**Kick-off: carton stacking arm**

Our dealers keep losing end-of-line work at small packers who still stack cartons by hand. They need a six-axis collaborative arm on its own column at the end of the belt. A camera at the wrist finds each carton, and a vacuum gripper lifts it. We plan 1,000 a year. Works cost for arm, gripper and column together must stay under €12,000.

**Work**
- Payload 12 kg, gripper included, at 1,300 mm reach.
- Cartons up to 8 kg, from 320 mm square upward. The gripper must not overhang the smallest.
- One 1,200 × 800 mm pallet on each side, centred on the column, its long edge 250 mm from the column's centre. Loads are 1.2 m high, pallet included.
- Base and shoulder turn at 100°/s or more, the other axes at 150°/s or more.
- Placing repeats within ±0.5 mm.
- Two shifts a day, 0 to 50 °C, IP54.

**Supply and interfaces**
- 48 V DC from our control box, 1,500 W at most, and 6 bar air.
- Tool face to ISO 9409-1-50-4-M6, because dealers also fit other grippers.
- Foot within 450 mm square. It may be bolted to the floor.

**Safety**
- People work beside it: ISO 10218-1, with contact limits to ISO/TS 15066.
- If power fails, the arm stops and holds, the tool sinks no more than 40 mm, and the carton stays on the gripper.

**Dealers**
- Two people lift the arm onto its column, so 40 kg at most without column and gripper.
- A dealer's technician must be able to change a joint's electronics, or a whole joint, on site with ordinary hand tools.

Processes, suppliers and layout are open. Please come back with a concept and the torque figures for each axis.

**Design reasoning**

**What the pallet and the payload ask**

The worst hold is the arm level at full reach. The payload alone gives 12 kg × 9.81 × 1.3 m = 153 N m at the shoulder. With the links I estimate 280 N m there, 134 N m at the elbow and 25 N m at the wrist. These three figures size most of the arm.

I split the reach into a 636.1 mm upper arm, a 557.9 mm forearm and a 106 mm wrist step, which makes 1,300 mm with the flange facing down. To put a carton's top at 1,200 mm, the first wrist axis must be 98 mm of gripper and 113 mm of wrist higher, at 1,411 mm. From a base on the floor the shoulder would be at 165 mm, so the wrist would have to be 1,246 mm above it, and the two arms together are only 1,194 mm long. So the base stands at 600 mm and the shoulder at 765 mm. At that stack height the tool then reaches about 1,110 mm out, and the farthest small carton lies 993 mm from the column.

**Arms that pass each other**

With both arms in one plane, the forearm would strike the upper arm as it folds, and the near cartons need a deep fold. I set the upper arm 172.5 mm beside the base axis and bring the forearm back to 50.3 mm with a cast bend at the elbow. Their centrelines are 122 mm apart, and the bare tubes clear each other by 33 mm at their slimmest. The elbow can then turn ±166°.

**Six joints from three sizes**

A servo with a planetary gear is cheap, but 3 arcminutes of backlash at the shoulder is 1.1 mm at 1.3 m, more than the whole ±0.5 mm band. I take hollow strain wave gears with frameless motors on the same axis, which also leaves a straight way for cables.

- **Base and shoulder:** gear size 32, 121 to 1. Size 25 peaks at 204 N m, below the 280 N m held. The drive gives 16 A × 0.2 N m/A × 121 × 0.75 = 290 N m continuously. The motor's 2,500 rpm gives 124°/s; a ratio of 160 would give 94°/s and miss the target.
- **Elbow:** size 25, 101 to 1. Size 17 peaks at 70 N m. The drive gives 11.5 × 0.16 × 101 × 0.75 = 139 N m.
- **Three wrist joints:** size 17, 101 to 1, rated at 31 N m. The drive gives 33 N m.

Each gear brings its own crossed roller bearing, which carries the next link. If shoulder and elbow lift their full loads at full speed, they need (586 + 421) / 0.75 = 1,343 W at the motor shafts, so the controller caps the total at the supply's 1,500 W.

Three sizes for six joints serve the cost aim. So does sharing most of the brake's pieces between the two larger sizes.

**Stopping without power**

A plain friction brake would need a magnet that lifts the whole clamping force, 160 N at the shoulder. I split the two jobs. A friction pack round a lined plate stays clamped by a wave spring all the time. Three small springs lift a steel catch pin between the teeth of a ratchet on the motor shaft, ten in the three larger joints and four in the wrists. A 5 W solenoid only has to press that pin down and keep it there.

When the pin catches, the pack slips at 3.2 N m, or 387 N m at the joint. Even 15% low, that stays above the 280 N m held. But a falling arm must also overcome the gear's friction, so a clutch 15% high lets 445 / 0.75 = 593 N m through the gear, over its 459 N m peak. Its limit for rare shocks has to be checked. The price is sag: with ten teeth the shaft can turn up to 36° before it meets one. That is 0.30° at the shoulder and 0.36° at the elbow, about 11 mm at the tool, and 13 mm with the wrist. The pack then slips until it has stopped the fall, which adds about 21 mm. With four teeth in every joint the two together would come to about 80 mm, twice what is allowed.

**Castings and seams**

Six thousand housings a year are too many to mill from solid within the cost aim. Each has a room that wraps round the motor's sleeve and runs out through a side port, which no steel core could leave. So housings, arms and bend are A356 aluminium, cast hollow, then machined at their fits and painted. The forearm's slimmest section, 72 mm across with a 3.5 mm wall, sees 204,000 N mm × 36 / 443,000 mm⁴ = 17 MPa at the elbow gear's peak.

Links join by spigot and socket, clocked by a 3 mm pin. Axial screws would need an open spanner behind a flange. Radial countersunk screws take a straight hex key, and a rubber band covers them. At the forearm's root, eight M3 as in the wrists would each carry 2 × 204 / (8 × 0.038) = 1,342 N, or 267 MPa. Sixteen M4 in a 12 mm deep seam bring that to 671 N and 76 MPa.

Bearing carriers and cable tubes are turned from 6061, output flanges from 7075 and motor shafts from C45 steel. Brake plates are cut from sheet and strip. Caps and their slanted trim rings are moulded in PC-ABS, since the tools are shared by 6,000 of each a year in three sizes.

**Heat, cables and air**

Each joint has one round drive board under its cap. In the three larger joints an aluminium bridge leads the transistors' heat to shelves in the casting. I estimate 80 °C at the shoulder's board in 50 °C air.

Power at 1,500 W is 31 A, so it runs on three pairs of wires from board to board through the hollow joints. An 8 A fuse on the elbow's board protects the thinner wrist wires. A data pair runs beside it, and the camera has its own cable in one length. A tube fixed to each output shields them all from the fast shaft.

The air hose stays outside, in a conduit strapped to the arms, since an 8 mm hose would crowd the wrist's 15 mm bore. From the forearm it hangs free to the gripper.

**Tool end and column**

The end module carries the standard flange, the camera pod, two sockets and buttons. Four 60 N cups give 240 N against the 78 N of an 8 kg carton. The ejector's supply valves are open without current, so it keeps sucking when power fails. The camera looks down through a cut-out in the deck.

The column is two folded halves of 4 mm steel, welded into a 272 mm square box on a 400 mm floor plate.

**Building and repair**

Stator and rotor are bonded first. Gear, carrier, bearings and motor shaft are joined at the bench and slid into the housing. The output flange follows, then the brake with the ratchet already under its lever, since ten teeth wouldn't pass it later, then encoders and board. The joints are screwed together from the base outward, feeding the cables through as they go. Then the caps close, and gripper and air hose go on. A technician undoes four cap screws to reach a board, or lifts two bands and undoes the radial screws to free a joint. To take either off, he first draws the camera's cable back from the camera, since it runs through every drive board. At the base and shoulder the power plug is wider than the bore, so its contacts have to be drawn out of it as well.

**Check against the brief**

Six changes aren't in the model that follows yet, and hold up its release: the air reservoir, the split power plugs, the second force measurement, a shoulder that clears the stacks, a lower speed for the brakes' release and a longer free camera cable. The two safety scanners stand apart from the arm and aren't drawn.

- Reach: met, 1,300 mm.
- Payload: to be tested. The shoulder gear holds an estimated 280 N m against a permitted average of 281, so nothing is in hand. Shoulder and elbow also exceed their gears' life ratings of 178 and 87 N m, so gear life over two shifts is open: at the full hold and 2,000 rpm the shoulder's lasts 10,000 × (178 / 280)³ = 2,570 h. The cycle's mean load has to be worked out.
- Pallets: missed. As the arm turns to the belt, the shoulder's cap swings 88.5 + 172 = 260.5 mm out, into any stack over 690 mm high, whose edge is at 250. That joint must become shorter or sit closer in. The far corner is within reach, 993 of 1,110 mm at full stack height, but the upper arm then passes close to the stack's near edge, so the far rows have to go first. The nearest cartons of the bottom layer fold the wrist close to the forearm, which is to be tested.
- Cartons: met for weight and size; grip on leaky board is to be tested. The payload is 10.6 kg with about 2.6 kg of gripper and straps, and the gripper is 290 mm wide.
- Speed: met axis by axis, 120 and 180°/s against 100 and 150.
- Repeatability: to be tested.
- Supply: to be tested. The two heaviest axes alone need 1,343 W before motor and drive losses. The ejector is made for 6 bar.
- 50 °C and IP54: to be tested.
- Tool face: met, four M6 on a 50 mm circle, 31.5 mm recess.
- ISO 10218-1 and contact limits: missed. At full speed the base alone moves the tool at 2.7 m/s, shoulder and elbow together at 4.8, and a chest bears about 0.5, so safety scanners slow the arm to that when someone comes near. One alone can't see past both stacks, so two come with the arm and stand at opposite outer corners of the pallets. Force is judged from motor current alone, so it needs a second, independent measurement; how and where to take it has to be worked out. The controller keeps a lower limit at the elbow for a hand caught in the 33 mm between the arms; all this is to be tested.
- Power failure: missed for the carton and, in motion, for the sink. The carton holds as long as air pressure lasts, and a blackout can stop the compressor, so the column needs an air reservoir behind a non-return valve. Its size has to be worked out from the ejector's draw and the time until someone takes the carton off. The tool sinks 13 mm by geometry; clutch slip comes on top. With 75% of the held loads reaching clutches 15% under their 387, 177 and 50 N m, the shoulder slips 0.30° × 210 / (329 − 210) = 0.53°, the elbow 0.36° × 100 / (150 − 100) = 0.72° and the wrist 0.89° × 19 / (43 − 19) = 0.70°, another 12, 8 and 1 mm. That makes 34 of the 40 mm from standstill. Whether the 6 mm pin enters the 13 mm gaps in time is to be tested, and so is how much further a joint slips whose motor still turns at up to 300 rpm as the pin rises. For the payload alone that is ½ × 12 × 1.3² × 0.26² / (329 − 210) = 0.0058 rad at the shoulder, another 7 mm, which breaks the 40. The pin must be let go at a lower speed, still to be worked out.
- Mass: met, estimated at 32.8 of 40 kg, of which 13.5 kg is gears and motors.
- Foot: met, 400 of 450 mm. It must be bolted to the floor, as the level arm would tip it.
- Repair on site: missed at the base and shoulder, whose power plugs need a contact extractor. Each must be split into smaller plugs that pass the bore, which takes room on the board; its new layout has to be worked out. To be tested at the other joints, where the camera's cable has to be drawn out and fed in again.
- Cost: not costed. Three joint sizes, shared brake pieces, castings and moulded caps serve it, but the €12,000 needs a priced parts list before release.

Two weak spots remain in the lines. The base joint twists its power wires 1,690° a metre where they bear 1,710, and the last wrist twists the camera's cable 2,580 where it bears 2,500; both need a life test. The second is over its limit, and needs at least 270 / 2.5 = 108 mm of free length instead of 105. The free hose follows the last axis fully, but the two before it only until the gripper meets the arm.

design.py (build123d, millimetres) builds the pieces and their assembly, and ends with product, the parts list, where each made piece names the folder of its shop programs. Its other words: bodies: what moves as one, the first standing still; joins: how the copies of a body hold; joints: a tree, each at 0 in the pose drawn; couples: gears, screws, belts and cables; followers: pushed along until they touch; springs: their two ends; order: each copy with the way it comes from, and how far; show: about six seconds of the product at work; stands: false if it is held, hung or bolted down; mounted: what a wall, door or bench holds; yearly: how many are made in a year; spec: the ratings, loads, sizes and flows of such a product; drives: what moves each axis; tools: tool points with their payload; harnesses: wires and cables with their ends, holds and runs, cut to length; tolerances: datums, sizes and fits that matter, by piece. Part 1 of 4:

FILE: design.py
"""Six-axis collaborative arm, 12 kg at 1300 mm, with wrist camera, vacuum gripper and column."""

import math
from bisect import bisect
from collections import namedtuple
from functools import cache
from types import SimpleNamespace

from build123d import *


SHOULDER_HEIGHT, UPPER_ARM, FOREARM, WRIST_SIDE, WRIST_STEP, WRIST_TO_FLANGE = 165.2, 636.1, 557.9, 156.3, 106, 113.2
POSE = {1: -32, 2: -22, 3: -101, 4: -33, 5: -90, 6: 95}  # at J6's zero the camera faces away from J5
TRAVEL = {1: 270, 2: 180, 3: 166, 4: 180, 5: 180, 6: 270}

# ---- Threads and screw heads
PITCH = {2: 0.4, 2.5: 0.45, 3: 0.5, 4: 0.7, 5: 0.8, 6: 1, 8: 1, 10: 1.5}  # M8 x 1 is the fine thread of round connectors (IEC 61076-2-104) and buttons
CLEARANCE = {2: 2.4, 2.5: 2.9, 3: 3.4, 4: 4.5, 5: 5.5, 6: 6.6, 8: 9, 10: 11}
CAP_HEAD = {2: (3.8, 1.5), 3: (5.5, 2.5), 4: (7, 3), 5: (8.5, 4), 6: (10, 5), 10: (16, 8)}  # ISO 4762: head, key
FLAT_HEAD = {3: (6.72, 2), 4: (8.96, 2.5)}  # ISO 10642: head, key
LEAD_IN, SLIP_FIT, GEAR_FIT, PRESS_FIT, BEARING_FIT, BOND_LINE = 0.5, 0.04, 0.02, 0.02, 0.005, 0.03  # a side
PIN_D, PIN_LENGTH, PIN_SEAT, BAND_STRETCH = 3, 8, 5, 0.01  # the pins that clock the seams
PIN_GRIP, PIN_HOLE, PIN_BOSS = 0.02, 3.5, (4.5, 6)  # a pin's seat is reamed under its size; the hole opposite ends blind in a boss (radius, depth)

# ---- The three joint sizes. z runs from the seam at the output toward the cap, the side port faces +x; sizes ending in _r are radii
SEAM_GAP, SUNK, CAP_WALL, RING_WALL = 0.5, 0.15, 2.2, 3
GASKET, GASKET_GAP = 2, 1.35  # the foam is squeezed by a third
SHOULDER = SimpleNamespace(
    name="Shoulder", seam_r=75, belly_r=78, crown_r=73, belly_z=78, top=172, edge_r=6, port_z=84, port_x=78, rim=(102, 161), trim=(124, 164.5), band=10,
    wall=4.5, neck_r=73.5, socket_r=68, throat_r=61, seam_screw=(4, 12), seam_count=20,
    gear=32, ratio=121, rated=178, average=281, peak=459, speed=120, gear_grams=3100, mesh_r=40.5, spline_r=55, spline_h=15, gear_r=71, gear_h=44, cord=1.5,
    gear_screw=(5, 45), gear_circle=66, out_screw=(5, 16), out_circle=50, out_count=12, carrier=5, ledge=12.5, lip_r=65, lip_h=6,
    input_r=22.5, input_bore_r=18, bearing_r=29, bearing="6809", shaft_r=17.5, shaft_bore_r=14, tube_r=12.5, tube_bore_r=11, clip=(16.5, 1.5),
    stator_r=55, gap_r=37, rotor_bore_r=27, stack=29, coil_h=6.5, motor_nm=3.7, motor_rpm=2500, motor_grams=(720, 370, 375),
    post_circle=62, post_angle=45, post_r=6, board_r=67, notch_y=44, cap_post=40, slip_nm=3.2, amps=16, bus_amps=32, lead=18, cuts=(85, 23, 40),
    tail_bearing="6705", tail_r=16, grommet_h=24, sink_x=(7, 24), shelf_y=52)
ELBOW = SimpleNamespace(
    name="Elbow", seam_r=58, belly_r=60, crown_r=56, belly_z=55, top=131, edge_r=5, port_z=63, port_x=60, rim=(72, 122.5), trim=(90, 125.5), band=10,
    wall=4, neck_r=56.5, socket_r=52, throat_r=44, seam_screw=(4, 12), seam_count=12,
    gear=25, ratio=101, rated=87, average=140, peak=204, speed=180, gear_grams=1440, mesh_r=31.5, spline_r=42.5, spline_h=12, gear_r=55, gear_h=34, cord=1.5,
    gear_screw=(4, 35), gear_circle=51, out_screw=(4, 16), out_circle=38.5, out_count=12, carrier=5, ledge=9.5, lip_r=50, lip_h=5,
    input_r=17.5, input_bore_r=14.5, bearing_r=23.5, bearing="6807", shaft_r=17.5, shaft_bore_r=14, tube_r=12.5, tube_bore_r=11, clip=(16.5, 1.5),
    stator_r=42.5, gap_r=29, rotor_bore_r=21, stack=18, coil_h=5.5, motor_nm=1.9, motor_rpm=3100, motor_grams=(270, 195, 165),
    post_circle=47, post_angle=60, post_r=5, board_r=52, notch_y=41, cap_post=22, slip_nm=1.75, amps=11.5, bus_amps=16, lead=20, cuts=(80, 23, 37),
    tail_bearing="6705", tail_r=16, grommet_h=14, sink_x=(4.5, 12.5), shelf_y=38)
WRIST = SimpleNamespace(
    name="Wrist", seam_r=43, belly_r=45, crown_r=43, belly_z=38, top=104, edge_r=4, port_z=52.5, port_x=45.5, rim=(52, 96.5), trim=(68, 99.5), band=7.5,
    wall=3.5, neck_r=41.8, socket_r=38, throat_r=31, seam_screw=(3, 10), seam_count=8,
    gear=17, ratio=101, rated=31, average=51, peak=70, speed=180, gear_grams=560, mesh_r=21.5, spline_r=30, spline_h=8, gear_r=40, gear_h=24, cord=1,
    gear_screw=(3, 25), gear_circle=37, out_screw=(3, 10), out_circle=27, out_count=8, carrier=4, ledge=7, lip_r=36, lip_h=4,
    input_r=12.5, input_bore_r=9.5, bearing_r=18.5, bearing="6805", shaft_r=12, shaft_bore_r=9.5, tube_r=8.5, tube_bore_r=7.5, clip=(11.45, 1.2),
    stator_r=30, gap_r=21.5, rotor_bore_r=15, stack=10, coil_h=4.5, motor_nm=0.5, motor_rpm=3100, motor_grams=(68, 70, 60),
    post_circle=34, post_angle=60, post_r=3.8, board_r=38, notch_y=32, cap_post=17, slip_nm=0.5, amps=2.7, bus_amps=8, lead=24, cuts=(70, 21, 34),
    tail_bearing="6703", tail_r=11.5, grommet_h=10)
SIZES, COOLED = (SHOULDER, ELBOW, WRIST), (SHOULDER, ELBOW)
BEARING_WIDTH, BEARING_WASHER, AIR_GAP, STATOR_RIM, SLEEVE_GRIP, TUBE_FOOT = 7, 1.4, 0.6, 2, 14, -12
TAIL_WIDTH, CARRIER_PILOT, CARRIER_LIP, FLANGE_FLOOR, LINER = 4, 1.4, 1.5, -7.7, 0.4
RETAINER, RETAINER_GROOVE, RETAINER_GAP = (2.6, 0.8), (0.6, 0.9), 5  # a spiral retaining ring and its groove (across and along the axis)
FRONT_Z = FLANGE_FLOOR + BEARING_WASHER

# ---- Pin brake, encoders and board: heights above the housing's four posts
PLATE, THIN_PLATE, DISC, WAVE_GAP, SLIDER_GAP, CATCH_GAP = 1.5, 1, 1.2, 1, 0.2, 0.9
LINING, LINING_WIDTH, LINING_FRICTION, THRUST_RING = 0.5, 4, 0.35, 0.5
GUIDE_D, GUIDE_LENGTH, GUIDE_THREAD, CATCH_D, RIVET_D, RIVET_HEAD, PIVOT_D, LEVER_PLAY = 4, 4, 5, 6, 4, 5.6, 2, 0.25
SPRING_D, SPRING_WIRE, SPRING_COILS, SPRING_FREE, SPRING_POCKET, PLUNGER_STROKE = 2.6, 0.2, 18, 12, (3, 4), 2.5
GUIDE_Z = PLATE + LINING + THIN_PLATE
SLIDER_Z, SPRING_Z, BRAKE_LIFT = GUIDE_Z + SLIDER_GAP, PLATE + LINING - SPRING_POCKET[1], GUIDE_LENGTH - PLATE - SLIDER_GAP
PIVOT_Z, EAR_TOP, EAR_WIDTH, RATCHET_Z, NOSE_TOP, LEVER_TOP = 7, 10, 6, 9.5, 10.5, 13.5
SOLENOID_Z, SOLENOID, SOLENOID_AXIS, SOLENOID_WALL, SOLENOID_SCREWS, TAB_TOP, TAB_SLOT = 14.5, (14, 16, 30), 7.9, 1.2, (22, 37), 41.5, 4.8
BOARD, LOW_POST, MID_POST, CODE_RING, CODE_HUB, SENSOR_H, CODE_GAP = 1.6, 18, 7, 3.4, 4.1, 1, 0.6
SET_SCREW, SET_ANGLE = (2, 5), 148
READER_Z = PLATE + LOW_POST
BOARD_Z, TAIL_Z = READER_Z + BOARD + MID_POST, READER_Z - 0.4
MOTOR_RING_Z, OUTPUT_RING_Z = READER_Z - SENSOR_H - CODE_GAP - CODE_RING, READER_Z + BOARD + SENSOR_H + CODE_GAP

# ---- Heat bridge from the power stage to the housing's wall; heights as above
PAD, PAD_Y, PAD_GAP = (42, 9.5, 2), 18.5, 1.6  # the thermal pad, its inner edge, and its thickness when fitted
SINK_Z, SINK_BACK, SINK_TOP, SHELF = 13, 24.8, BOARD_Z - PAD_GAP, 8
SINK_STEPS = ((34, 22), (23.3, 24.6))  # y and z to which it is cut away over the encoder reader, and over the code ring

for j in SIZES:
    j.depth = j.band + SEAM_GAP  # from the seam to the floor of a socket
    j.port = j.port_x + j.depth
    j.seat = j.gear_h + j.carrier
    j.stack_z = j.seat + 1 + j.coil_h
    j.sleeve_top = j.stack_z + j.stack + 2
    j.posts_z = j.stack_z + j.stack + j.coil_h + 4
    j.bearing_z, j.race_r = j.seat - CARRIER_LIP - BEARING_WIDTH, j.bearing_r + BEARING_FIT
    j.cap_seat = j.posts_z + BOARD_Z + BOARD + j.cap_post
    j.pilot_r, j.groove_r = j.spline_r + 1.5, j.bearing_r + RETAINER_GROOVE[0]
    j.guide_r, j.catch_r, j.tooth_r, j.hub_r, j.lining_r, j.pivot, j.ear = (j.shaft_r + more for more in (6, 8, 9.5, 9, 11.5, 10, 12.5))
    j.push_x, j.flat, j.hub_flat = -j.ear - LEVER_PLAY - THIN_PLATE / 2, j.shaft_r - 1, j.hub_r - 1
    j.brake_newtons = 5 * round(j.slip_nm * 1000 / (2 * LINING_FRICTION * j.lining_r) / 5)
    j.notch_x, j.bundle, j.bore_bundle = 0.79 * j.board_r, 3.4 if j is WRIST else 5.9, 5.9 if j is SHOULDER else 3.4
    j.phases = list("UUUVVVWWW" if j is SHOULDER else "UUVVWW")

# ---- Nets of the boards' sockets, and where these stand (x, y, turn)
BUS, FUSED_BUS = ["+48V"] * 3 + ["GND"] * 3, ["+48V_WRIST"] * 3 + ["GND"] * 3
DATA = ["CANH", "CANL"]
BRAKE, ENCODER = ["+12V", "BRAKE"], ["+3V3", "GND", "SCK", "MISO", "MOSI", "CS_MOTOR", "CS_OUTPUT", "GND"]
SHOULDER.plugs = [(0, -25, 0), (35, -2, 90), (0, 37.5, 0), (-38, 16, 90), (0, -39, 0), (21, 8, 90), (46, 16, 90)]  # bus from bore and port, motor, brake, encoders, data from bore and port
ELBOW.plugs = [(0, -22, 0), (27, 0, 90), (0, 34, 0), (-38, 16, 90), (0, -35, 0), (19, 8, 90), (35, 17, 90)]
WRIST.plugs = [(0, -17, 0), (20, 0, 90), (0, 26.5, 0), (-29, 14.5, 90), (0, -27, 0), (13.4, 7, 90), (25, 14.5, 90)]
SHOULDER.cans = [(0.72, 150), (0.72, 30), (0.84, 120), (0.84, 60)]  # the bridge's capacitors: share of the board's radius, angle
ELBOW.cans, WRIST.cans = [(0.72, 150), (0.72, 210), (0.72, 290)], [(0.72, 150)]
PEG_X, PEG_Y, PEG_D = 10.87, -2.33, 3  # the pegs of a Molex Mega-Fit 2x3 header
TOOL_NETS = [["+24V_A", "DI0", "DI1", "DI2", "DO0", "DO1", "DO2", "GND"], ["+24V_B", "DI3", "DO3", "AI", "GND"], *([f"KEY{k}", "GND"] for k in range(3))]
CAMERA_NETS = ["+24V", "GND"] * 2
TOOL_PLUGS = [(0, 0, 0), (-11, -15, 0), (2, -18, 0), (1, 18, 0), (-10, 15, 0), (17, -9, 90), (0, -7, 0), (20, 5, 90)]  # bus, two sockets, three buttons, data, camera

# ---- Arms: rows of (distance from the root, outer radius)
UPPER_LENGTH = UPPER_ARM - SHOULDER.port - ELBOW.port
UPPER_ROWS, UPPER_WALL = [(0, 75), (35, 66), (75, 58.5), (130, 54), (240, 53), (350, 53), (420, 54.5), (UPPER_LENGTH, 58)], 6
BEND_X, BEND_WALL, BEND_FULLNESS = 63, 4, 2.2
BEND_DROP = SHOULDER.port + SHOULDER.port_z - ELBOW.port_z + WRIST_STEP - WRIST_SIDE
FORE_ROOT = SimpleNamespace(**vars(WRIST) | {"name": "Forearm root", "band": 12, "seam_screw": ELBOW.seam_screw, "seam_count": 16})  # a wrist's diameters, deeper for the elbow's moment
FORE_ROOT.depth = FORE_ROOT.band + SEAM_GAP
FORE_LENGTH = FOREARM - BEND_X - FORE_ROOT.depth - WRIST.port
FORE_ROWS, FORE_WALL = [(0, 43), (45, 40.5), (100, 37.5), (160, 36), (290, 36), (350, 37), (400, 40), (FORE_LENGTH, 43)], 3.5

# ---- Base and column
BASE_HEIGHT = SHOULDER_HEIGHT - SHOULDER.port_z
BASE_R, BASE_FOOT, BASE_CONE_TOP, BASE_CIRCLE, BASE_SEAT, POCKET_R = 103, 14, 62, 92, 16, 24
BASE_WALL, BASE_PIN_R, INLET_Y, INLET_Z, INLET_SCREWS = 7, 96, 103, 28, 11.3
INLET_CIRCLE, INLET_CONTACTS = 6.5, {"bus": (2, range(0, 181, 36)), "data lead": (1, (213, 237)), "camera link": (1, (264, 282, 300)), "earth": (2, (326,))}  # size and angles
MOUNT_PLATE, RISER, COLUMN = (204, 20), (175, 30), 272
MOUNT_Z, COLUMN_WALL, COLUMN_BEND, COLUMN_PLATE, FLOOR_PLATE, TIE_CIRCLE = 600, 4, 6, 12, 400, 50
COLUMN_TOP = MOUNT_Z - MOUNT_PLATE[1] - RISER[1]
STOP_BLOCK, STOP_Y, STOP_BOLTS, REAR_SCREW_Y = (46, 50, 12), -55, (-5, 15), 100
STOP_X = (RISER[0] + STOP_BLOCK[0]) / 2
COVER_X, COVER_WIDTH, VENT_WIDTH = -93, 66, 8
COVER_Z, COVER_HEIGHT, COVER_WINDOW, COVER_SCREWS, VENT_LENGTH = 464, 120, (40, 86), (36, 106), 100  # above the floor plate
VENT_X = 110  # clear of the bend
SPANNER_HOLE, SPANNER_Z = (5, 2), 66

# ---- End module, in the frame of the last output; the camera lies toward +x
FLANGE_Z = WRIST.port_z - WRIST_TO_FLANGE
MODULE_BOTTOM, MODULE_FLAT, LIGHT_H, LIGHT_R, FLANGE_DISC = -46, 41, 4, 40.5, 4.5
MODULE_FLOOR, MODULE_ROOM_R, MODULE_PILOT_R, LIGHT_BORE_R, TOOL_POSTS, TOOL_BOARD_R, LAMP_R, FLANGE_CIRCLE = -40, 35, 15, 29.5, 27, 33.5, 31, 23
TOOL_POST = 6
BRIDGE_Z = MODULE_FLOOR + TOOL_POST + BOARD + WRIST.cap_post
ISO_CIRCLE, ISO_RECESS_R, ISO_PILOT_R, ISO_PIN = 25, 15.75, 31.5, 6  # ISO 9409-1-50-4-M6
PORT_Z, PORT_FACE, SOCKET_ANGLES = -21, 42, (-90, -125)
BUTTON_ANGLES = (90, 125)
POD_TOP, POD_BOTTOM, POD_HALF, POD_CROWN, POD_CHIN, CAMERA_X, POD_DRAFT = -9, -102, 32, 24, 6, 78, 1.5
POD_PLATE, POD_STEP, POD_WALL, WINDOW_R, CAMERA_Z, POD_SCREWS, POD_BUTTON = 3, 7, 2.2, 21, -66, (-42, -86), (64, -42)
POD_X, LINK_SOCKET = MODULE_FLAT + POD_PLATE, (68, 7)

# ---- Gripper, from the flange face
ADAPTER_H, ADAPTER_DISC, ADAPTER_NECK_R, ADAPTER_CIRCLE = 30, 10, 19, 13
DECK_PILOT_R = 6
FRAME_X, FRAME_Y, FRAME_H, FRAME_TOP, FRAME_WALL, FRAME_BEND, DECK = 280, 290, 44, -23, 3, 15, 5
CUP_X, CUP_Y, CUP_R, CUP_Z, SWITCH_Y, SWITCH = 50, 65, 24, -98, 48, (20, 22)
SWITCH_Z, SENSOR_X, SENSOR_Y = -50, 112, -105
EJECTOR_AT, EJECTOR, JUNCTION_AT, JUNCTION = (0, 114), (110, 26, 18), (-116, -20), (24, 60, 14)
VALVE, VALVE_X = (10, 22, 5), (-36, -24, 24, 36)  # a supply valve and a blow-off valve for each channel
CLAMP_AT, CLAMP, INLET_H = (-72, EJECTOR_AT[1]), (10, 24, 16), 9

# ---- Air conduit: (arm, distance from its root, angle round it, swivel of its eye)
CONDUIT_R, STRAP_WIDTH, STRAP_THICK, HOLDER_RISE = 14.25, 22, 3, 24
HOSE_D, NOZZLE, NOZZLE_TILT, BUCKLE_ANGLE = 8, 58, 22, -84
SLEEVE_R, CLIP_PAD, COLUMN_CLIP = 7.7, 28, (70, 520)  # y and z
SHOULDER_CLIP, MOUTH_CLIP = (-92, 92, 19), (62, 26, -15)  # on the first two housings: angle, z and slope
STRAPS = [("upper", 100, -118, (-7, -15)), ("upper", 378, -118, (-12, -12)), ("fore", 95, -55, (12, -9)), ("fore", 384, -55, (0, 8))]

UP = (Align.CENTER, Align.CENTER, Align.MIN)
DOWN = (Align.CENTER, Align.CENTER, Align.MAX)

# A hole: its mouth, the way in, size and depth; kind is "drill", "ream" or "tap"; bore is a counterbore (d, depth), sink a countersink's d
Bore = namedtuple("Bore", "at way d depth kind blind bore sink", defaults=("drill", False, None, None))


# ==== Sketch and feature helpers

def polar(r, angle, z=0):
    return (r * math.cos(math.radians(angle)), r * math.sin(math.radians(angle)), z)


def spaced(count, start=0):
    return [start + 360 * k / count for k in range(count)]


def side_frame(x, z):
    """The frame of a socket that faces +x."""
    return Location(Plane((x, 0, z), x_dir=(0, 0, 1), z_dir=(1, 0, 0)))


def port_frame(j):
    return side_frame(j.port, j.port_z)


def far_end(length):
    return Pos(0, 0, length) * Rot(180, 0, 0)


def turned(profile, mode=Mode.ADD, frame=Location()):
    """Revolves a profile of (radius, z) about the frame's z."""
    with BuildSketch(Plane(frame * Plane.XZ.location)) as half:
        Polygon(*profile, align=None)
    revolve(half.sketch.faces(), frame.z_axis, mode=mode)


def ring(inner, outer, z0, z1, mode=Mode.ADD, frame=Location()):
    turned([(inner, z0), (outer, z0), (outer, z1), (inner, z1)], mode, frame)


def hole_profile(h):
    """Half section of a hole, from just outside its mouth inward; a blind one ends in the drill's point."""
    r = h.d / 2
    if h.bore:
        points = [(0, 0.2), (h.bore[0] / 2, 0.2), (h.bore[0] / 2, -h.bore[1]), (r, -h.bore[1])]
    elif h.sink:
        points = [(0, 1), (h.sink / 2 + 1, 1), (r, r - h.sink / 2)]
    else:
        points = [(0, 0.2), (r, 0.2)]
    points.append((r, -h.depth))
    if not h.blind:
        return points + [(0, -h.depth)]
    core, deep = pilot(h)
    if h.kind != "drill":
        points += [(core / 2, -h.depth), (core / 2, -deep)]
    return points + [(0, -deep - (0.18 if h.kind == "ream" else 0.3) * core)]


def pilot(h):
    """Diameter and full depth of the drill that goes first."""
    if h.kind == "tap":
        return h.d - PITCH[h.d], h.depth + 3 * PITCH[h.d] * h.blind
    return (round(20 * (h.d - 0.2)) / 20, h.depth + h.blind) if h.kind == "ream" else (h.d, h.depth)


def drilled(holes):
    with BuildPart(mode=Mode.PRIVATE) as tools:
        for h in holes:
            turned(hole_profile(h), frame=Plane(h.at, z_dir=-Vector(h.way)).location * Rot(0, 0, 40))
    add(tools.part, mode=Mode.SUBTRACT)


def moved_holes(frame, holes):
    return [h._replace(at=point(frame, *h.at), way=direction(frame, *h.way)) for h in holes]


def point(frame, x=0, y=0, z=0):
    return [round(v, 4) for v in (frame * Pos(x, y, z)).position]


def direction(frame, x=0, y=0, z=1):
    return [round(v, 6) for v in (frame * Pos(x, y, z)).position - frame.position]


def lathe_piece(profile, holes=()):
    with BuildPart() as piece:
        turned(profile)
        if holes:
            drilled(holes)
    return piece.part


def plain_ring(inner, outer, z0, z1):
    with BuildPart() as piece:
        ring(inner, outer, z0, z1)
    return piece.part


def flat_piece(outline, thickness, holes=()):
    with BuildPart() as piece:
        extrude(outline.faces(), thickness, dir=(0, 0, 1))
        if holes:
            drilled(holes)
    return piece.part


# ==== The seam between two links: a spigot in a socket, a pin that clocks them, radial screws, and a band over their heads

def socket(j, frame, throat=8):
    ring(0, j.neck_r, -j.depth - 1, -SEAM_GAP, frame=frame)
    turned([(0, 0), *socket_profile(j), (j.throat_r, -j.depth - throat), (0, -j.depth - throat)], Mode.SUBTRACT, frame)


def socket_profile(j):
    return [(j.socket_r + LEAD_IN + SEAM_GAP, 0), (j.socket_r, -SEAM_GAP - LEAD_IN), (j.socket_r, -j.depth), (j.throat_r, -j.depth)]


def seam_spots(j, r):
    return [(polar(r, a, -SEAM_GAP - j.band / 2), polar(-1, a)) for a in spaced(j.seam_count, 180 / j.seam_count)]


def seam_pin(j, lift=0):
    return ((j.throat_r + j.socket_r) / 2, 0, lift - j.depth)


def pin_boss(j, frame):
    """Leaves metal in a cored room behind the pin's hole, which so shuts the pin in."""
    ring(0, PIN_BOSS[0], -PIN_BOSS[1], -1.5, Mode.SUBTRACT, frame * Pos(seam_pin(j)))


def socket_holes(j, frame):
    d = j.seam_screw[0]
    return moved_holes(frame, [*(Bore(at, way, CLEARANCE[d], j.neck_r - j.socket_r + 0.5, sink=FLAT_HEAD[d][0] + 2 * SUNK) for at, way in seam_spots(j, j.neck_r)),
                               Bore(seam_pin(j), (0, 0, -1), PIN_D + 0.2, PIN_HOLE, blind=True)])


def spigot_holes(j, frame=Location(), blind=False):
    d, length = j.seam_screw
    depth = length - (j.neck_r - j.socket_r) + 1.5 if blind else j.socket_r - j.throat_r + 0.5
    return moved_holes(frame, [*(Bore(at, way, d, depth, "tap", blind) for at, way in seam_spots(j, j.socket_r - SLIP_FIT)), Bore(seam_pin(j), (0, 0, 1), PIN_D - PIN_GRIP, PIN_SEAT, "ream", True)])


def band_bore(j):
    return round(j.neck_r * (1 - BAND_STRETCH), 1)


def seam_band(j):
    """Its bore is drawn as moulded, smaller than the neck over which it is stretched."""
    with BuildPart() as band:
        ring(band_bore(j), j.seam_r, -j.depth, -SEAM_GAP)
        fillet(band.edges().filter_by(GeomType.CIRCLE).group_by(SortBy.RADIUS)[-1], 0.5)
    return band.part


# ==== Joint housing, crescent ring and cap: all cut from one skin

def skin_radius(j, z):
    if z < j.belly_z:
        return j.belly_r - (j.belly_r - j.seam_r) * (1 - z / j.belly_z) ** 2
    return j.belly_r - (j.belly_r - j.crown_r) * ((z - j.belly_z) / (j.top - j.belly_z)) ** 2


def skin_section(j, z, wall, angles=tuple(spaced(60, 216))):
    """A half circle behind; in front a half oval, drawn out so far that the skin flows into the round port."""
    r, face = skin_radius(j, z) - wall, j.port_x - wall
    k = (max(r ** 2 - (j.seam_r - wall) ** 2, 0.08 * r ** 2) + (z - j.port_z) ** 2) / face ** 2
    k /= (1 + k ** 24) ** (1 / 24)
    blunt = lambda x: (1 - k) * (x / face / 1.5) ** 12  # closes the oval beyond the port's face
    outside = lambda x, y, _: y ** 2 + (k * x ** 2 + r ** 2 * (blunt(x) - blunt(face) * (x / face) ** 2) if x > 0 else x ** 2) > r ** 2
    return [polar(bisect(range(20000), False, key=lambda n: outside(*polar(n / 100 + 0.005, a))) / 100, a, z) for a in angles]


def lofted(sections):
    """A smooth solid through flat, closed rows of points."""
    side = Face.make_surface_from_array_of_points([[*row, row[0]] for row in sections], tol=0.02, min_deg=3, max_deg=3)
    return Solid(Shell([side, *(Face(Wire([edge])) for edge in side.edges() if edge.is_closed)]))


@cache
def skin(name, wall=0.0):
    """The outer body of a joint, or the room inside a wall; it runs on past the seam and the cap."""
    j = next(size for size in SIZES if size.name == name)
    with BuildPart(mode=Mode.PRIVATE) as body:
        add(lofted([skin_section(j, -4 + (j.top + 8) * n / 32, wall) for n in range(33)]))
        split(bisect_by=Plane.YZ.offset(j.port_x - wall), keep=Keep.BOTTOM)
    return body.part


def slant(j, heights, lift=0.0):
    """The plane through a height at the back of a joint and a height at its port."""
    along = Vector(j.port_x + j.belly_r, 0, heights[1] - heights[0]).normalized()
    return Plane((-j.belly_r, 0, heights[0]), x_dir=along, z_dir=(-along.Z, 0, along.X)).offset(lift)


def post_angles(j):
    return [j.post_angle, 180 - j.post_angle, 180 + j.post_angle, -j.post_angle]


def posts(j, z=0):
    return [polar(j.post_circle, a, z) for a in post_angles(j)]


def gear_spots(j, z):
    return [polar(j.gear_circle, a, z) for a in spaced(12, j.post_angle + 15)]


def output_spots(j, z):
    return [polar(j.out_circle, a, z) for a in spaced(j.out_count)]


def sink_spots(j, z=0):
    return [(side * sum(j.sink_x) / 2, j.shelf_y + 6, z) for side in (1, -1) if j in COOLED]


def housing_bore(j):
    """Seats of gear and stator, from the output end."""
    stator, shoulder = j.stator_r + BOND_LINE, j.stack_z + j.stack
    return [(j.gear_r + LEAD_IN, 0), (j.gear_r, LEAD_IN), (j.gear_r, j.seat), (stator + LEAD_IN, j.seat), (stator, j.seat + LEAD_IN), (stator, shoulder),
            (j.stator_r - 1, shoulder), (j.stator_r - 1, j.posts_z + 2)]


def housing_room(j):
    """The cored room over the ledge: round the stator's sleeve, the four ribbed posts and the heat bridge's two shelves, and out through the port."""
    with BuildPart(mode=Mode.PRIVATE) as room:
        add(skin(j.name, j.wall))
        split(bisect_by=Plane.XY.offset(j.seat + j.ledge))
        ring(0, j.throat_r, -j.depth - j.seam_r / 2, 4, frame=port_frame(j))
        ring(0, j.seam_r + 0.5, 0, j.seat + j.ledge, Mode.SUBTRACT)
        ring(0, j.stator_r + 3.5, 0, j.sleeve_top, Mode.SUBTRACT)
        with BuildSketch() as ribs:
            with Locations(*[Rot(0, 0, a) * Pos(j.post_circle + j.seam_r / 2, 0) for a in post_angles(j)]):
                SlotCenterToCenter(j.seam_r, 2 * j.post_r)
        extrude(amount=j.posts_z + PLATE, mode=Mode.SUBTRACT)
        pin_boss(j, port_frame(j))
        if j in COOLED:
            with BuildSketch(Plane.XY.offset(j.posts_z + SINK_Z - SHELF)):
                with Locations(*[(x, j.shelf_y) for x, *_ in sink_spots(j)]):
                    RectangleRounded(j.sink_x[1] - j.sink_x[0], j.seam_r, 3, align=(Align.CENTER, Align.MIN))
            extrude(amount=SHELF + PLATE, mode=Mode.SUBTRACT)
    return room.part


def housing_holes(j):
    return ([Bore(at, (0, 0, 1), j.gear_screw[0], j.ledge, "tap") for at in gear_spots(j, j.seat)]
            + [Bore(at, (0, 0, -1), 3, 6, "tap", True) for at in posts(j, j.posts_z)]
            + [Bore(at, (0, 0, -1), 3, SHELF, "tap") for at in sink_spots(j, j.posts_z + SINK_Z)] + socket_holes(j, port_frame(j)))


def housing(j):
    with BuildPart() as shell:
        add(skin(j.name))
        split(bisect_by=Plane.XY)
        split(bisect_by=slant(j, j.rim), keep=Keep.BOTTOM)
        ring(0, j.neck_r, -j.depth - 3, -SEAM_GAP, frame=port_frame(j))
        add(housing_room(j), mode=Mode.SUBTRACT)
        turned([(0, 0), *socket_profile(j)[:-1], (0, -j.depth)], Mode.SUBTRACT, port_frame(j))
        turned([(0, 0), *housing_bore(j), (0, j.posts_z + 2)], Mode.SUBTRACT)
        with Locations(*posts(j, j.posts_z)):
            Cylinder(j.post_r + 0.5, PLATE + 1, align=UP, mode=Mode.SUBTRACT)  # spot faces for the brake's lugs
        if j in COOLED:
            ring(0, j.board_r + 0.5, j.posts_z + SINK_Z, j.posts_z + SINK_Z + PLATE + 1, Mode.SUBTRACT)  # seats of the heat bridge
        drilled(housing_holes(j))
    return shell.part


def skin_reach(j, z, angle, wall):
    return math.hypot(*skin_section(j, z, wall, [angle])[0][:2])


def cap_ribs(j):
    """Four ribs inside the crescent ring: their feet enter the housing's rim, and their heads the cap"""
    with BuildPart(mode=Mode.PRIVATE) as ribs:
        for angle in (36, -36, 144, -144):
            share = (polar(j.belly_r - j.wall, angle)[0] + j.belly_r) / (j.port_x + j.belly_r)
            rim, trim = (low + share * (high - low) for low, high in (j.rim, j.trim))
            foot, head = rim - 3.5, trim + 2
            pilot_r = skin_reach(j, rim + 2, angle, j.wall) - 0.25
            back, web, lug = pilot_r - 1.5, skin_reach(j, trim, angle, 1.5), skin_reach(j, head, angle, CAP_WALL) - 0.2
            with BuildPart(mode=Mode.PRIVATE) as rib:
                for outer, cut, keep in ((web, slant(j, j.trim), Keep.BOTTOM), (lug, slant(j, j.rim, GASKET_GAP), Keep.TOP)):
                    ring(back - 1, outer, foot, head)
                    split(bisect_by=cut, keep=keep)
                turned([(back - 1, foot), (pilot_r - LEAD_IN, foot), (pilot_r, foot + 1.2), (pilot_r + 0.05, rim + 5), (back - 1, rim + 5)])
                for z, r, width in ((foot, back + 0.2, 1.6), (trim - 1, back - 0.1, 2.2), (head, back - 0.05, 2.1)):
                    with BuildSketch(Plane.XY.offset(z).rotated((0, 0, angle))):
                        with Locations((r, 0)):
                            Rectangle(10, width, align=(Align.MIN, Align.CENTER))
                loft(ruled=True, mode=Mode.INTERSECT)
            add(rib.part)
    return ribs.part


def cap_ring(j):
    with BuildPart() as crescent:
        add(skin(j.name))
        split(bisect_by=slant(j, j.rim, GASKET_GAP))
        split(bisect_by=slant(j, j.trim), keep=Keep.BOTTOM)
        add(skin(j.name, RING_WALL), mode=Mode.SUBTRACT)
        add(cap_ribs(j))
    return crescent.part


def gasket_outline(j, inset=0.4):
    seat = slant(j, j.rim, 0.4)
    outer, inner = (seat.to_local_coords(section(skin(j.name, wall), seat, mode=Mode.PRIVATE)) for wall in (inset, j.wall))
    with BuildSketch() as outline:
        add(outer)
        add(inner, mode=Mode.SUBTRACT)
    return outline.sketch


def cap_form(j, wall):
    """The cap's outside with its four screw wells, or the room inside it round their bosses."""
    with BuildPart(mode=Mode.PRIVATE) as form:
        add(skin(j.name, wall))
        split(bisect_by=Plane.XY.offset(j.top - wall), keep=Keep.BOTTOM)
        fillet(form.faces().sort_by(Axis.Z)[-1].edges(), j.edge_r - wall)
        floor, r = (j.cap_seat, 4.5) if wall else (j.cap_seat + 2, 3)
        with Locations(*posts(j, floor)):
            Cone(r, r + 0.3, 10, align=UP, mode=Mode.SUBTRACT)
    return form.part


def cap(j):
    with BuildPart() as lid:
        add(cap_form(j, 0.0))
        split(bisect_by=slant(j, j.trim))
        add(cap_form(j, CAP_WALL), mode=Mode.SUBTRACT)
        with Locations(*posts(j, j.cap_seat)):
            Hole(CLEARANCE[3] / 2, 3)
    return lid.part


# ==== Turned pieces of a joint

def flange_profile(j):
    """The front bearing slides in its seat, on a wave washer that pushes the shaft toward the carrier's lip."""
    spigot, c = j.socket_r - SLIP_FIT, LEAD_IN
    top = j.lip_h + 1.5
    return [(j.tube_r + 0.3, TUBE_FOOT), (j.bearing_r - 7, TUBE_FOOT), (j.bearing_r + 3, -j.depth), (spigot - c, -j.depth), (spigot, c - j.depth),
            (spigot, -SEAM_GAP), (j.lip_r, -SEAM_GAP), (j.lip_r, top - 1), (j.lip_r - c, top), (j.spline_r + c, top), (j.spline_r, top - c), (j.spline_r, 0),
            (j.bearing_r + c, 0), (j.race_r, -c), (j.race_r, FLANGE_FLOOR), (j.tube_r + 0.3, FLANGE_FLOOR), (j.tube_r, FLANGE_FLOOR - 0.3), (j.tube_r, TUBE_FOOT + 0.3)]


def flange_holes(j):
    d = j.out_screw[0]
    return [Bore(at, (0, 0, 1), CLEARANCE[d], j.depth, bore=(CAP_HEAD[d][0] + 0.5, d + 0.2)) for at in output_spots(j, -j.depth)] + spigot_holes(j, blind=True)


def carrier_profile(j, groove=True):
    """Its pilot enters the flexspline. The rear bearing locates the shaft: the lip takes the gear's thrust as it drives (288 N at the most), a retaining ring as it brakes."""
    rim, hub, lip, spigot, web = j.gear_r - 0.1, j.bearing_r + 2, j.seat - CARRIER_LIP, j.pilot_r - BEARING_FIT, j.gear_h - CARRIER_PILOT
    flank = j.bearing_z - RETAINER_GROOVE[1]
    foot, slot = flank - CARRIER_LIP - LEAD_IN, [(j.race_r, j.bearing_z), (j.groove_r, j.bearing_z), (j.groove_r, flank), (j.race_r, flank)]
    return [(j.bearing_r + LEAD_IN, foot), (hub, foot), (hub, web), (spigot - 0.3, web), (spigot, web + 0.3), (spigot, j.gear_h), (rim, j.gear_h),
            (rim, j.seat - LEAD_IN), (rim - LEAD_IN, j.seat), (j.bearing_r - 1.5, j.seat), (j.bearing_r - 1.5, lip), (j.race_r, lip), *slot * groove, (j.race_r, foot + LEAD_IN)]


def carrier_holes(j):
    return [Bore(at, (0, 0, -1), CLEARANCE[j.gear_screw[0]], j.carrier) for at in gear_spots(j, j.seat)]


def tube_profile(j):
    """Pressed into the output flange up to its collar. It stands clear of the motor shaft, and its tail runs in the encoder reader's ball bearing."""
    top, seat, journal, collar = j.posts_z + OUTPUT_RING_Z + CODE_HUB, FLANGE_FLOOR, j.tube_r - BEARING_FIT, j.tube_r + 0.6
    return [(j.tube_bore_r + 0.4, TUBE_FOOT), (j.tube_r - 0.2, TUBE_FOOT), (j.tube_r + PRESS_FIT, TUBE_FOOT + 0.6), (j.tube_r + PRESS_FIT, seat), (collar, seat), (collar, seat + 1), (journal, seat + 3),
            (journal, top - 0.6), (j.tube_r - 0.3, top), (j.tube_bore_r + 0.4, top), (j.tube_bore_r, top - 0.7), (j.tube_bore_r, TUBE_FOOT + 0.7)]


def shaft_profile(j, groove=True):
    """A sleeve pressed over the wave generator's shaft, with seats for rotor, ratchet, circlip (DIN 471) and code ring."""
    foot, rotor_top, top = j.bearing_z + BEARING_WIDTH, j.stack_z + j.stack + 2, j.posts_z + MOTOR_RING_Z + CODE_RING
    seat, grip, nose, clip = j.rotor_bore_r - BOND_LINE, j.input_r - PRESS_FIT, j.input_r + 1.8, j.posts_z + RATCHET_Z + PLATE
    slot = [(j.shaft_r, clip), (j.clip[0], clip), (j.clip[0], clip + j.clip[1] + 0.1), (j.shaft_r, clip + j.clip[1] + 0.1)]
    return [(grip + LEAD_IN, foot), (nose, foot), (nose, foot + 4), (seat, foot + 4 + seat - nose), (seat, rotor_top), (j.rotor_bore_r + 1, rotor_top), (j.rotor_bore_r + 1, rotor_top + 2),
            (j.shaft_r + 1.2, rotor_top + 2), (j.shaft_r + 1.2, j.posts_z + RATCHET_Z), (j.shaft_r, j.posts_z + RATCHET_Z), *slot * groove, (j.shaft_r, top - 0.4), (j.shaft_r - 0.4, top),
            (j.shaft_bore_r + 0.4, top), (j.shaft_bore_r, top - 0.4), (j.shaft_bore_r, rotor_top - 2), (grip, rotor_top - 2), (grip, foot + LEAD_IN)]


def motor_shaft(j):
    with BuildPart() as shaft:
        turned(shaft_profile(j))
        with Locations(*[(0, side * (j.flat + 2), j.posts_z + RATCHET_Z) for side in (1, -1)]):
            Box(2 * j.shaft_r, 4, 20, align=UP, mode=Mode.SUBTRACT)  # two flats drive the ratchet
    return shaft.part


def catch_pin_profile(riveted=True):
    """The pin stands on the sliding plate, and its tail is riveted flush into a countersink below."""
    r, top, tail, head = CATCH_D / 2, RATCHET_Z - CATCH_GAP - SLIDER_Z, RIVET_D / 2, RIVET_HEAD / 2
    foot = [(0, 0), (head, 0), (tail, head - tail), (tail, PLATE)] if riveted else [(0, -0.45), (tail - 0.05, -0.45), (tail - 0.05, PLATE)]
    return [*foot, (r, PLATE), (r, top), (0, top)]


def guides(j, z=0):
    return [polar(j.guide_r, a, z) for a in (60, 120, 240, 300)]


def spring_spots(j, z=0):
    return [polar(j.guide_r, a, z) for a in spaced(3, 30)]


def disc_profile(j):
    """Its hub turns in the preload plate, and sets the wave spring's length and with it the torque at which the brake slips."""
    bore, rim, top, seat = j.shaft_r + 2.5, j.lining_r + LINING_WIDTH / 2, PLATE + LINING, -LINING - THRUST_RING - WAVE_GAP
    return [(bore, top), (j.hub_r, top), (j.hub_r, seat), (rim, seat), (rim, seat - DISC), (bore, seat - DISC)]


def disc_holes(j):
    (_, top), *_, (_, foot) = disc_profile(j)
    return [Bore(at, (0, 0, -1), 3, top - foot, "tap") for at in guides(j, top)]


def brake_disc(j):
    with BuildPart() as disc:
        turned(disc_profile(j))
        with Locations(*[(side * (j.hub_flat + 2), 0, disc_profile(j)[2][1]) for side in (1, -1)]):
            Box(4, 2 * j.hub_r, 10, align=UP, mode=Mode.SUBTRACT)  # two flats drive the thrust ring
        with Locations(*spring_spots(j, SPRING_Z)):
            Cylinder(SPRING_POCKET[0] / 2, SPRING_POCKET[1], align=UP, mode=Mode.SUBTRACT)  # the springs' seats
        drilled(disc_holes(j))
    return disc.part


# ==== Sheet pieces of the brake

def washer_outline(j, width):
    with BuildSketch() as outline:
        Circle(j.shaft_r + 2.5 + width)
        Circle(j.shaft_r + 2.5, mode=Mode.SUBTRACT)
    return outline.sketch


def friction_ring(j):
    with BuildSketch() as outline:
        add(washer_outline(j, 11))
        with Locations(*guides(j)):
            Circle(1.6, mode=Mode.SUBTRACT)
        with Locations(*spring_spots(j)):
            Circle(SPRING_POCKET[0] / 2 + 0.2, mode=Mode.SUBTRACT)
    return outline.sketch, THIN_PLATE


def flatted_bore(r, flat, turn=0):
    with BuildSketch() as bore:
        Circle(r + 0.1)
        Rectangle(3 * r, 2 * flat + 0.2, rotation=turn, mode=Mode.INTERSECT)
    return bore.sketch


def thrust_ring(j):
    bore = flatted_bore(j.hub_r, j.hub_flat, 90)
    with BuildSketch() as outline:
        Circle(j.lining_r + LINING_WIDTH / 2)
        add(bore, mode=Mode.SUBTRACT)
    return outline.sketch, THRUST_RING


def sliding_plate(j):
    """The lever's noses ride on its rim, outside the circles that the catch pin and the guide pins sweep when the brake slips.
    Released, it lies so close over the friction ring that no tilt lifts the catch pin by more than 0.2."""
    with BuildSketch() as outline:
        add(washer_outline(j, 12))
        with Locations(*guides(j)):
            Circle(GUIDE_D / 2 + 0.15, mode=Mode.SUBTRACT)
        with Locations((j.catch_r, 0)):
            Circle(RIVET_D / 2 - 0.2, mode=Mode.SUBTRACT)
    return outline.sketch, PLATE, [Bore((j.catch_r, 0, 0), (0, 0, 1), RIVET_D, PLATE + 0.2, sink=RIVET_HEAD)]


def ratchet(j):
    """Ten narrow teeth in the larger joints, where the shaft's free turn costs the most sag, and four in the wrists. Drawn with a gap over the catch pin."""
    bore = flatted_bore(j.shaft_r, j.flat)
    angles, width = ((-15, 75), 5) if j is WRIST else (range(-42, 138, 36), 3)  # each bar makes two teeth
    with BuildSketch() as outline:
        for angle in angles:
            Rectangle(3 * j.tooth_r, width, rotation=angle)
        Circle(j.tooth_r, mode=Mode.INTERSECT)
        Circle(j.shaft_r + 4.5)
        if j is WRIST:  # the ten teeth stay square: a clutch 15% over its 3.2 N m bends their roots by about 225 MPa, little for spring steel
            fillet(outline.vertices(), 0.8)
        add(bore, mode=Mode.SUBTRACT)
    return outline.sketch, PLATE


def preload_outline(j):
    """What stays flat of the preload plate: the ring, four lugs, a tail for the ears and one for the solenoid's tab."""
    with BuildSketch() as outline:
        Circle(j.shaft_r + 15)
        if j is SHOULDER:  # its lugs go round the ears' blanks
            x, y, _ = posts(j)[0]
            Rectangle(x, 2 * y)
            with Locations((0, y), (0, -y)):
                SlotCenterToCenter(2 * x, 2 * j.post_r)
        else:
            for angle in (j.post_angle, -j.post_angle):
                SlotCenterToCenter(2 * j.post_circle, 2 * j.post_r, rotation=angle)
        Rectangle(2 * (j.ear - 2 * PLATE), j.pivot + EAR_WIDTH / 2, align=(Align.CENTER, Align.MAX))
        Rectangle(SOLENOID_AXIS - PLATE - j.push_x, SOLENOID[1], align=(Align.MAX, Align.CENTER))
        Circle(j.hub_r + 0.2, mode=Mode.SUBTRACT)
        with Locations(*posts(j)):
            Circle(CLEARANCE[3] / 2, mode=Mode.SUBTRACT)
    return outline.sketch


def upstand(plane, thick, height, width):
    """A flange bent up from the plane's origin, toward its +x, with an inner radius of one thickness."""
    with BuildSketch(plane) as bend:
        with Locations((0, 2 * thick)):
            Circle(2 * thick)
            Circle(thick, mode=Mode.SUBTRACT)
        Rectangle(2 * thick, 2 * thick, align=Align.MIN, mode=Mode.INTERSECT)
        with Locations((thick, 2 * thick)):
            Rectangle(thick, height - 2 * thick, align=Align.MIN)
    extrude(bend.sketch.faces(), width / 2, both=True)


def pivot_holes(j):
    return [Bore((side * j.ear, -j.pivot, PIVOT_Z), (-side, 0, 0), PIVOT_D, PLATE) for side in (1, -1)]


def preload_plate(j):
    tab = j.push_x - SOLENOID_AXIS
    with BuildPart() as plate:
        extrude(preload_outline(j).faces(), PLATE)
        upstand(Plane((tab + PLATE, 0, 0), x_dir=(-1, 0, 0), z_dir=(0, 1, 0)), PLATE, TAB_TOP, SOLENOID[1])
        for side in (1, -1):
            upstand(Plane((side * (j.ear - 2 * PLATE), -j.pivot, 0), x_dir=(side, 0, 0), z_dir=(0, -side, 0)), PLATE, EAR_TOP, EAR_WIDTH)
        with BuildSketch(Plane.YZ.offset(tab)):  # the solenoid is set in these slots, pulled in, with a feeler gauge under the sliding plate
            with Locations(*[(0, z) for z in SOLENOID_SCREWS]):
                SlotOverall(TAB_SLOT, CLEARANCE[3], rotation=90)
        extrude(amount=-PLATE, mode=Mode.SUBTRACT)
        drilled(pivot_holes(j))
    return plate.part


def lever_bridge(j):
    return -j.pivot - 3, -j.pivot + 3


def lever_arm(j):
    """One arm in x and z: from the pivot's eye to the round nose that presses the sliding plate. The solenoid pushes straight down on one nose."""
    (x0, x1), nose = lever_bridge(j), SLIDER_Z + PLATE
    with BuildSketch() as arm:
        Polygon((x0, PIVOT_Z - 2.4), (x1, PIVOT_Z - 2.4), (-14, nose + 1.5), (0, nose + 1.5), (0, NOSE_TOP), (x0, NOSE_TOP), align=None)
        with Locations((0, (NOSE_TOP + nose) / 2)):
            Circle((NOSE_TOP - nose) / 2)
        with Locations((-j.pivot, PIVOT_Z)):
            Circle(PIVOT_D / 2 + 0.15, mode=Mode.SUBTRACT)
    return arm.sketch


def brake_lever(j):
    (x0, x1), inside = lever_bridge(j), j.ear + LEVER_PLAY
    with BuildPart() as lever:
        with Locations(((x0 + x1) / 2, 0, LEVER_TOP)):
            Box(x1 - x0, 2 * (inside - THIN_PLATE), THIN_PLATE, align=DOWN)
        for side in (1, -1):
            upstand(Plane(((x0 + x1) / 2, side * (inside - THIN_PLATE), LEVER_TOP), x_dir=(0, side, 0), z_dir=(-side, 0, 0)), THIN_PLATE, 3.5, x1 - x0)
            extrude((Plane.XZ.offset(-side * inside) * lever_arm(j)).faces(), THIN_PLATE, dir=(0, side, 0))
    return lever.part


# ==== Boards

def board_outline(j):
    """Round, with the cable bore, a notch for the solenoid, and ways for the bus, the motor's leads and the encoder's."""
    with BuildSketch() as outline:
        Circle(j.board_r)
        with Locations((j.push_x + 7.2, 0)):
            Rectangle(j.board_r, SOLENOID[1] + 3, align=(Align.MAX, Align.CENTER), mode=Mode.SUBTRACT)
        with Locations((j.board_r, 0)):
            Rectangle(2 * (j.board_r - j.notch_x), 0.6 * j.board_r, mode=Mode.SUBTRACT)
        with Locations((0, j.board_r), (0, -j.board_r)):
            Rectangle(13, 2 * (j.board_r - j.notch_y), mode=Mode.SUBTRACT)
        fillet(outline.vertices(), 1.5)
        Circle(j.tube_r + 1, mode=Mode.SUBTRACT)
        with Locations(*posts(j)):
            Circle(1.6, mode=Mode.SUBTRACT)
        if j is SHOULDER:
            with Locations(*[Pos(x, y) * Rot(0, 0, turn) * Pos(side * PEG_X, PEG_Y) for x, y, turn in j.plugs[:2] for side in (1, -1)]):
                Circle(PEG_D / 2, mode=Mode.SUBTRACT)
    return outline.sketch


def sink_outline(j):
    """A tongue under the six transistors, and two feet between which the motor's leads rise."""
    (slot, half), waist_y = j.sink_x, (PAD_Y + PAD[1], SINK_STEPS[0][0])
    side = [(PAD[0] / 2, PAD_Y), (PAD[0] / 2, waist_y[0]), (half, waist_y[1]), (half, j.board_r)]
    with BuildSketch() as outline:
        Polygon(*side, *((-x, y) for x, y in side[::-1]), align=None)
        fillet(outline.vertices().filter_by_position(Axis.Y, *waist_y), 5)
        Circle(j.board_r, mode=Mode.INTERSECT)
        with Locations((0, j.board_r)):
            SlotOverall(2 * (j.board_r - j.notch_y), 2 * slot, rotation=90, mode=Mode.SUBTRACT)
    return outline.sketch


def sink_holes(j):
    return [Bore(at, (0, 0, -1), CLEARANCE[3], SINK_BACK - SINK_Z, bore=(6, 3.3)) for at in sink_spots(j, SINK_BACK)]


def heat_bridge(j):
    """Its feet are screwed to the housing's shelves on thermal paste. With vias and pad it is about 3 K/W from the transistors to the wall."""
    outline = Plane.XY.offset(SINK_Z) * sink_outline(j)
    with BuildPart() as bridge:
        extrude(outline.faces(), SINK_TOP - SINK_Z, dir=(0, 0, 1))
        with Locations(*[(0, y, z) for y, z in SINK_STEPS]):
            Box(j.board_r, j.board_r, SINK_TOP, align=(Align.CENTER, Align.MAX, Align.MAX), mode=Mode.SUBTRACT)
        with Locations((0, PAD_Y + PAD[1], SINK_BACK)):
            Box(j.board_r, j.board_r, SINK_TOP, align=(Align.CENTER, Align.MIN, Align.MIN), mode=Mode.SUBTRACT)  # room for the motor socket's pins
        drilled(sink_holes(j))
    return bridge.part


def make_thermal_pad():
    with BuildPart() as soft:
        Box(*PAD, align=(Align.CENTER, Align.MIN, Align.MIN))
    return soft.part


def tool_posts(z=0):
    return [polar(TOOL_POSTS, a, z) for a in (45, 180, 315)]


def tool_board_outline():
    with BuildSketch() as outline:
        Circle(TOOL_BOARD_R)
        with Locations(*tool_posts()):
            Circle(1.6, mode=Mode.SUBTRACT)
    return outline.sketch


def cable_bridge():
    """Stands on two of the tool board's posts, and carries a clip under the mouth of the last cable tube."""
    (x, y, _), *_ = tool_posts()
    with BuildSketch() as outline:
        with Locations((x, 0)):
            SlotCenterToCenter(2 * y, 8, rotation=90)
        with Locations((CLIP_X, 0)):
            Rectangle(x - CLIP_X, 18, align=(Align.MIN, Align.CENTER))
        with Locations(*tool_posts()[::2]):
            Circle(CLEARANCE[3] / 2, mode=Mode.SUBTRACT)
    return outline.sketch, BOARD


# ==== Bought parts of a joint

def race(j, play):
    """The vee in which the crossed rollers run."""
    r, middle, half = j.spline_r + play, (j.spline_h + j.gear_h - 2) / 2, j.gear_h / 9
    return [(r, middle - half), (r + half, middle), (r, middle + half)]


def o_ring_seats(j):
    """Bore of the O-ring in the circular spline's face, and of that in the flexspline's."""
    return 2 * j.mesh_r + 2 * j.cord + 1, 2 * j.spline_r + 4 * j.cord + 2


def o_ring_groove(j, bore, z):
    ring(bore / 2 - 0.2 * j.cord, bore / 2 + 1.2 * j.cord, z - 0.8 * j.cord, z + 0.8 * j.cord, Mode.SUBTRACT)


def outer_race(j):
    low, high, r = j.spline_h + 1, j.gear_h - 3, j.gear_r - GEAR_FIT
    return lathe_piece([(j.spline_r + 0.05, low), *race(j, 0.05), (j.spline_r + 0.05, high), (r, high), (r, low)],
                       [Bore(at, (0, 0, 1), CLEARANCE[j.gear_screw[0]], j.gear_h) for at in gear_spots(j, low)])


def flexspline(j):
    r, rim, brim, boss = j.mesh_r, j.gear_r - GEAR_FIT, j.gear_h - CARRIER_PILOT - 0.7, j.pilot_r
    with BuildPart() as hat:
        turned([(r - 0.6, 1), (r, 1), (r, brim - 0.5), (boss, brim - 0.5), (boss, j.gear_h - 3), (rim, j.gear_h - 3), (rim, j.gear_h), (boss, j.gear_h), (boss, brim), (r - 0.6, brim)])
        o_ring_groove(j, o_ring_seats(j)[1], j.gear_h)
        drilled([Bore(at, (0, 0, -1), CLEARANCE[j.gear_screw[0]], 3) for at in gear_spots(j, j.gear_h)])
    return hat.part


def spline_holes(j):
    return [Bore(at, (0, 0, 1), j.out_screw[0], j.spline_h, "tap") for at in output_spots(j, 0)]

def circular_spline(j):
    """The rigid toothed ring, in one with the inner ring of the crossed roller bearing."""
    r, top = j.spline_r - BEARING_FIT, j.gear_h - 3.5
    with BuildPart() as spline:
        turned([(j.mesh_r + 0.1, 0), (r - LEAD_IN, 0), (r, LEAD_IN), *race(j, -BEARING_FIT), (r, top), (j.mesh_r + 2, top), (j.mesh_r + 2, j.spline_h), (j.mesh_r + 0.1, j.spline_h)])
        o_ring_groove(j, o_ring_seats(j)[0], 0)
        drilled(spline_holes(j))
    return spline.part


def wave_generator(j):
    cam, collar, front, end = j.mesh_r - 0.65, j.input_r + 1.5, FRONT_Z + BEARING_WIDTH, j.bearing_z + BEARING_WIDTH + SLEEVE_GRIP
    return lathe_piece([(j.input_bore_r, FRONT_Z), (j.input_r, FRONT_Z), (j.input_r, front), (collar, front), (collar, 2.5), (cam - 4, 2.5), (cam - 4, 1.5), (cam, 1.5),
                        (cam, j.spline_h), (cam - 4, j.spline_h), (cam - 4, j.spline_h - 1), (collar, j.spline_h - 1), (collar, j.bearing_z), (j.input_r, j.bearing_z),
                        (j.input_r, end - 1), (j.input_r - 0.4, end), (j.input_bore_r, end)])


def bearing_ring(j, outer):
    r = j.input_r + 2 + 0.04 * outer
    track, face = [(r, 0), (r, 2), (r + 1.2, 3), (r + 1.2, 4), (r, 5), (r, BEARING_WIDTH)], j.bearing_r if outer else j.input_r
    back = face + (-0.4 if outer else 0.4)
    return lathe_piece([*track, (back, BEARING_WIDTH), (face, BEARING_WIDTH - 0.4), (face, 0.4), (back, 0)])


def tail_bearing_ring(j, outer):
    r = j.tube_r + 1.2 + 0.04 * outer
    track, face = [(r, 0), (r, 1), (r + 0.7, 1.6), (r + 0.7, 2.4), (r, 3), (r, TAIL_WIDTH)], j.tail_r if outer else j.tube_r
    back = face + (-0.3 if outer else 0.3)
    return lathe_piece([*track, (back, TAIL_WIDTH), (face, TAIL_WIDTH - 0.3), (face, 0.3), (back, 0)])


def motor_ring_screw(j):
    return Bore((j.shaft_r + 5, 0, CODE_RING / 2), (-1, 0, 0), SET_SCREW[0], 5.2, "tap")


def motor_encoder_ring(j):
    """Lifted against a feeler gauge under the sensor, and locked by its set screw on a flat of the shaft."""
    bore, rim = j.shaft_r + GEAR_FIT, j.shaft_r + 5
    return lathe_piece([(bore, 0), (rim, 0), (rim, CODE_RING), (bore, CODE_RING)], [motor_ring_screw(j)])


def output_ring_screw(j):
    return Bore((j.tube_r + 5, 0, CODE_HUB - 1.5), (-1, 0, 0), SET_SCREW[0], 5.2, "tap")


def output_encoder_ring(j):
    """Its hub rests on the tail bearing's inner ring, which sets its gap to the sensor."""
    seat, hub, rim = TAIL_Z + TAIL_WIDTH - OUTPUT_RING_Z, j.tube_r + 5, j.shaft_r + 5
    return lathe_piece([(j.tube_r, seat), (j.tube_r + 1.1, seat), (j.tube_r + 1.1, seat + 0.4), (j.tail_r + 0.5, seat + 0.4), (j.tail_r + 0.5, 0), (rim, 0), (rim, 1.3), (hub, 1.3),
                        (hub, CODE_HUB), (j.tube_r, CODE_HUB)], [output_ring_screw(j)])


def o_ring(bore, cord):
    with BuildPart() as seal:
        Torus((bore + cord) / 2, cord / 2)
    return seal.part


def lip_seal(j):
    top = LEAD_IN + j.lip_h
    return lathe_piece([(j.lip_r + 0.8, LEAD_IN), (j.gear_r, LEAD_IN), (j.gear_r, top), (j.gear_r - 1.2, top), (j.gear_r - 1.2, LEAD_IN + 1.2), (j.lip_r + 1.6, LEAD_IN + 1.2),
                        (j.lip_r + 1, top - 0.8), (j.lip_r, top - 0.8), (j.lip_r, top - 1.6)])


def stator(j):
    with BuildPart() as stack:
        ring(j.gap_r, j.stator_r, j.stack_z, j.stack_z + j.stack)
        with Locations((0, 0, j.stack_z)):
            with PolarLocations(j.gap_r, 18):
                Box(2.4, 1.2, j.stack, align=UP, mode=Mode.SUBTRACT)
    return stack.part


def windings(j):
    inner, outer = j.gap_r + 1.3, j.stator_r - STATOR_RIM
    with BuildPart() as coils:
        for z, h in ((j.stack_z, -j.coil_h), (j.stack_z + j.stack, j.coil_h)):
            turned([(inner, z), (outer, z), (outer, z + 0.8 * h), (outer - 1, z + h), (inner + 1, z + h), (inner, z + 0.8 * h)])
            with Locations((0, 0, z + h)):
                with PolarLocations((inner + outer) / 2, 18):
                    Box(outer - inner + 2, 1, 1.4 * j.coil_h, mode=Mode.SUBTRACT)
    return coils.part


def rotor(j):
    with BuildPart() as magnets:
        ring(j.rotor_bore_r, j.gap_r - AIR_GAP, j.stack_z - 2, j.stack_z + j.stack + 2)
        chamfer(magnets.edges().filter_by(GeomType.CIRCLE).group_by(SortBy.RADIUS)[0], LEAD_IN)
        with Locations((0, 0, j.stack_z - 2)):
            with PolarLocations(j.gap_r - AIR_GAP, 16):
                Box(5, 0.6, j.stack + 4, align=UP, mode=Mode.SUBTRACT)
    return magnets.part


def wave_spring(j):
    """Drawn as the ring that it fills when fitted"""
    return plain_ring(j.hub_r + 0.4, j.hub_r + 4.4, -WAVE_GAP, 0)


def brake_lining(j):
    return plain_ring(j.lining_r - LINING_WIDTH / 2, j.lining_r + LINING_WIDTH / 2, 0, LINING)


def bearing_washer(j):
    """Drawn as the ring that it fills when fitted"""
    return plain_ring(j.bearing_r - 3.2, j.bearing_r - 0.2, 0, BEARING_WASHER)


def retaining_ring(j):
    """One turn of flat wire, wound into its groove."""
    with BuildPart() as clip:
        ring(j.groove_r - RETAINER[0], j.groove_r, -RETAINER[1], 0)
        Box(2 * j.groove_r, RETAINER_GAP, 2, align=(Align.MIN, Align.CENTER, Align.CENTER), mode=Mode.SUBTRACT)
    return clip.part
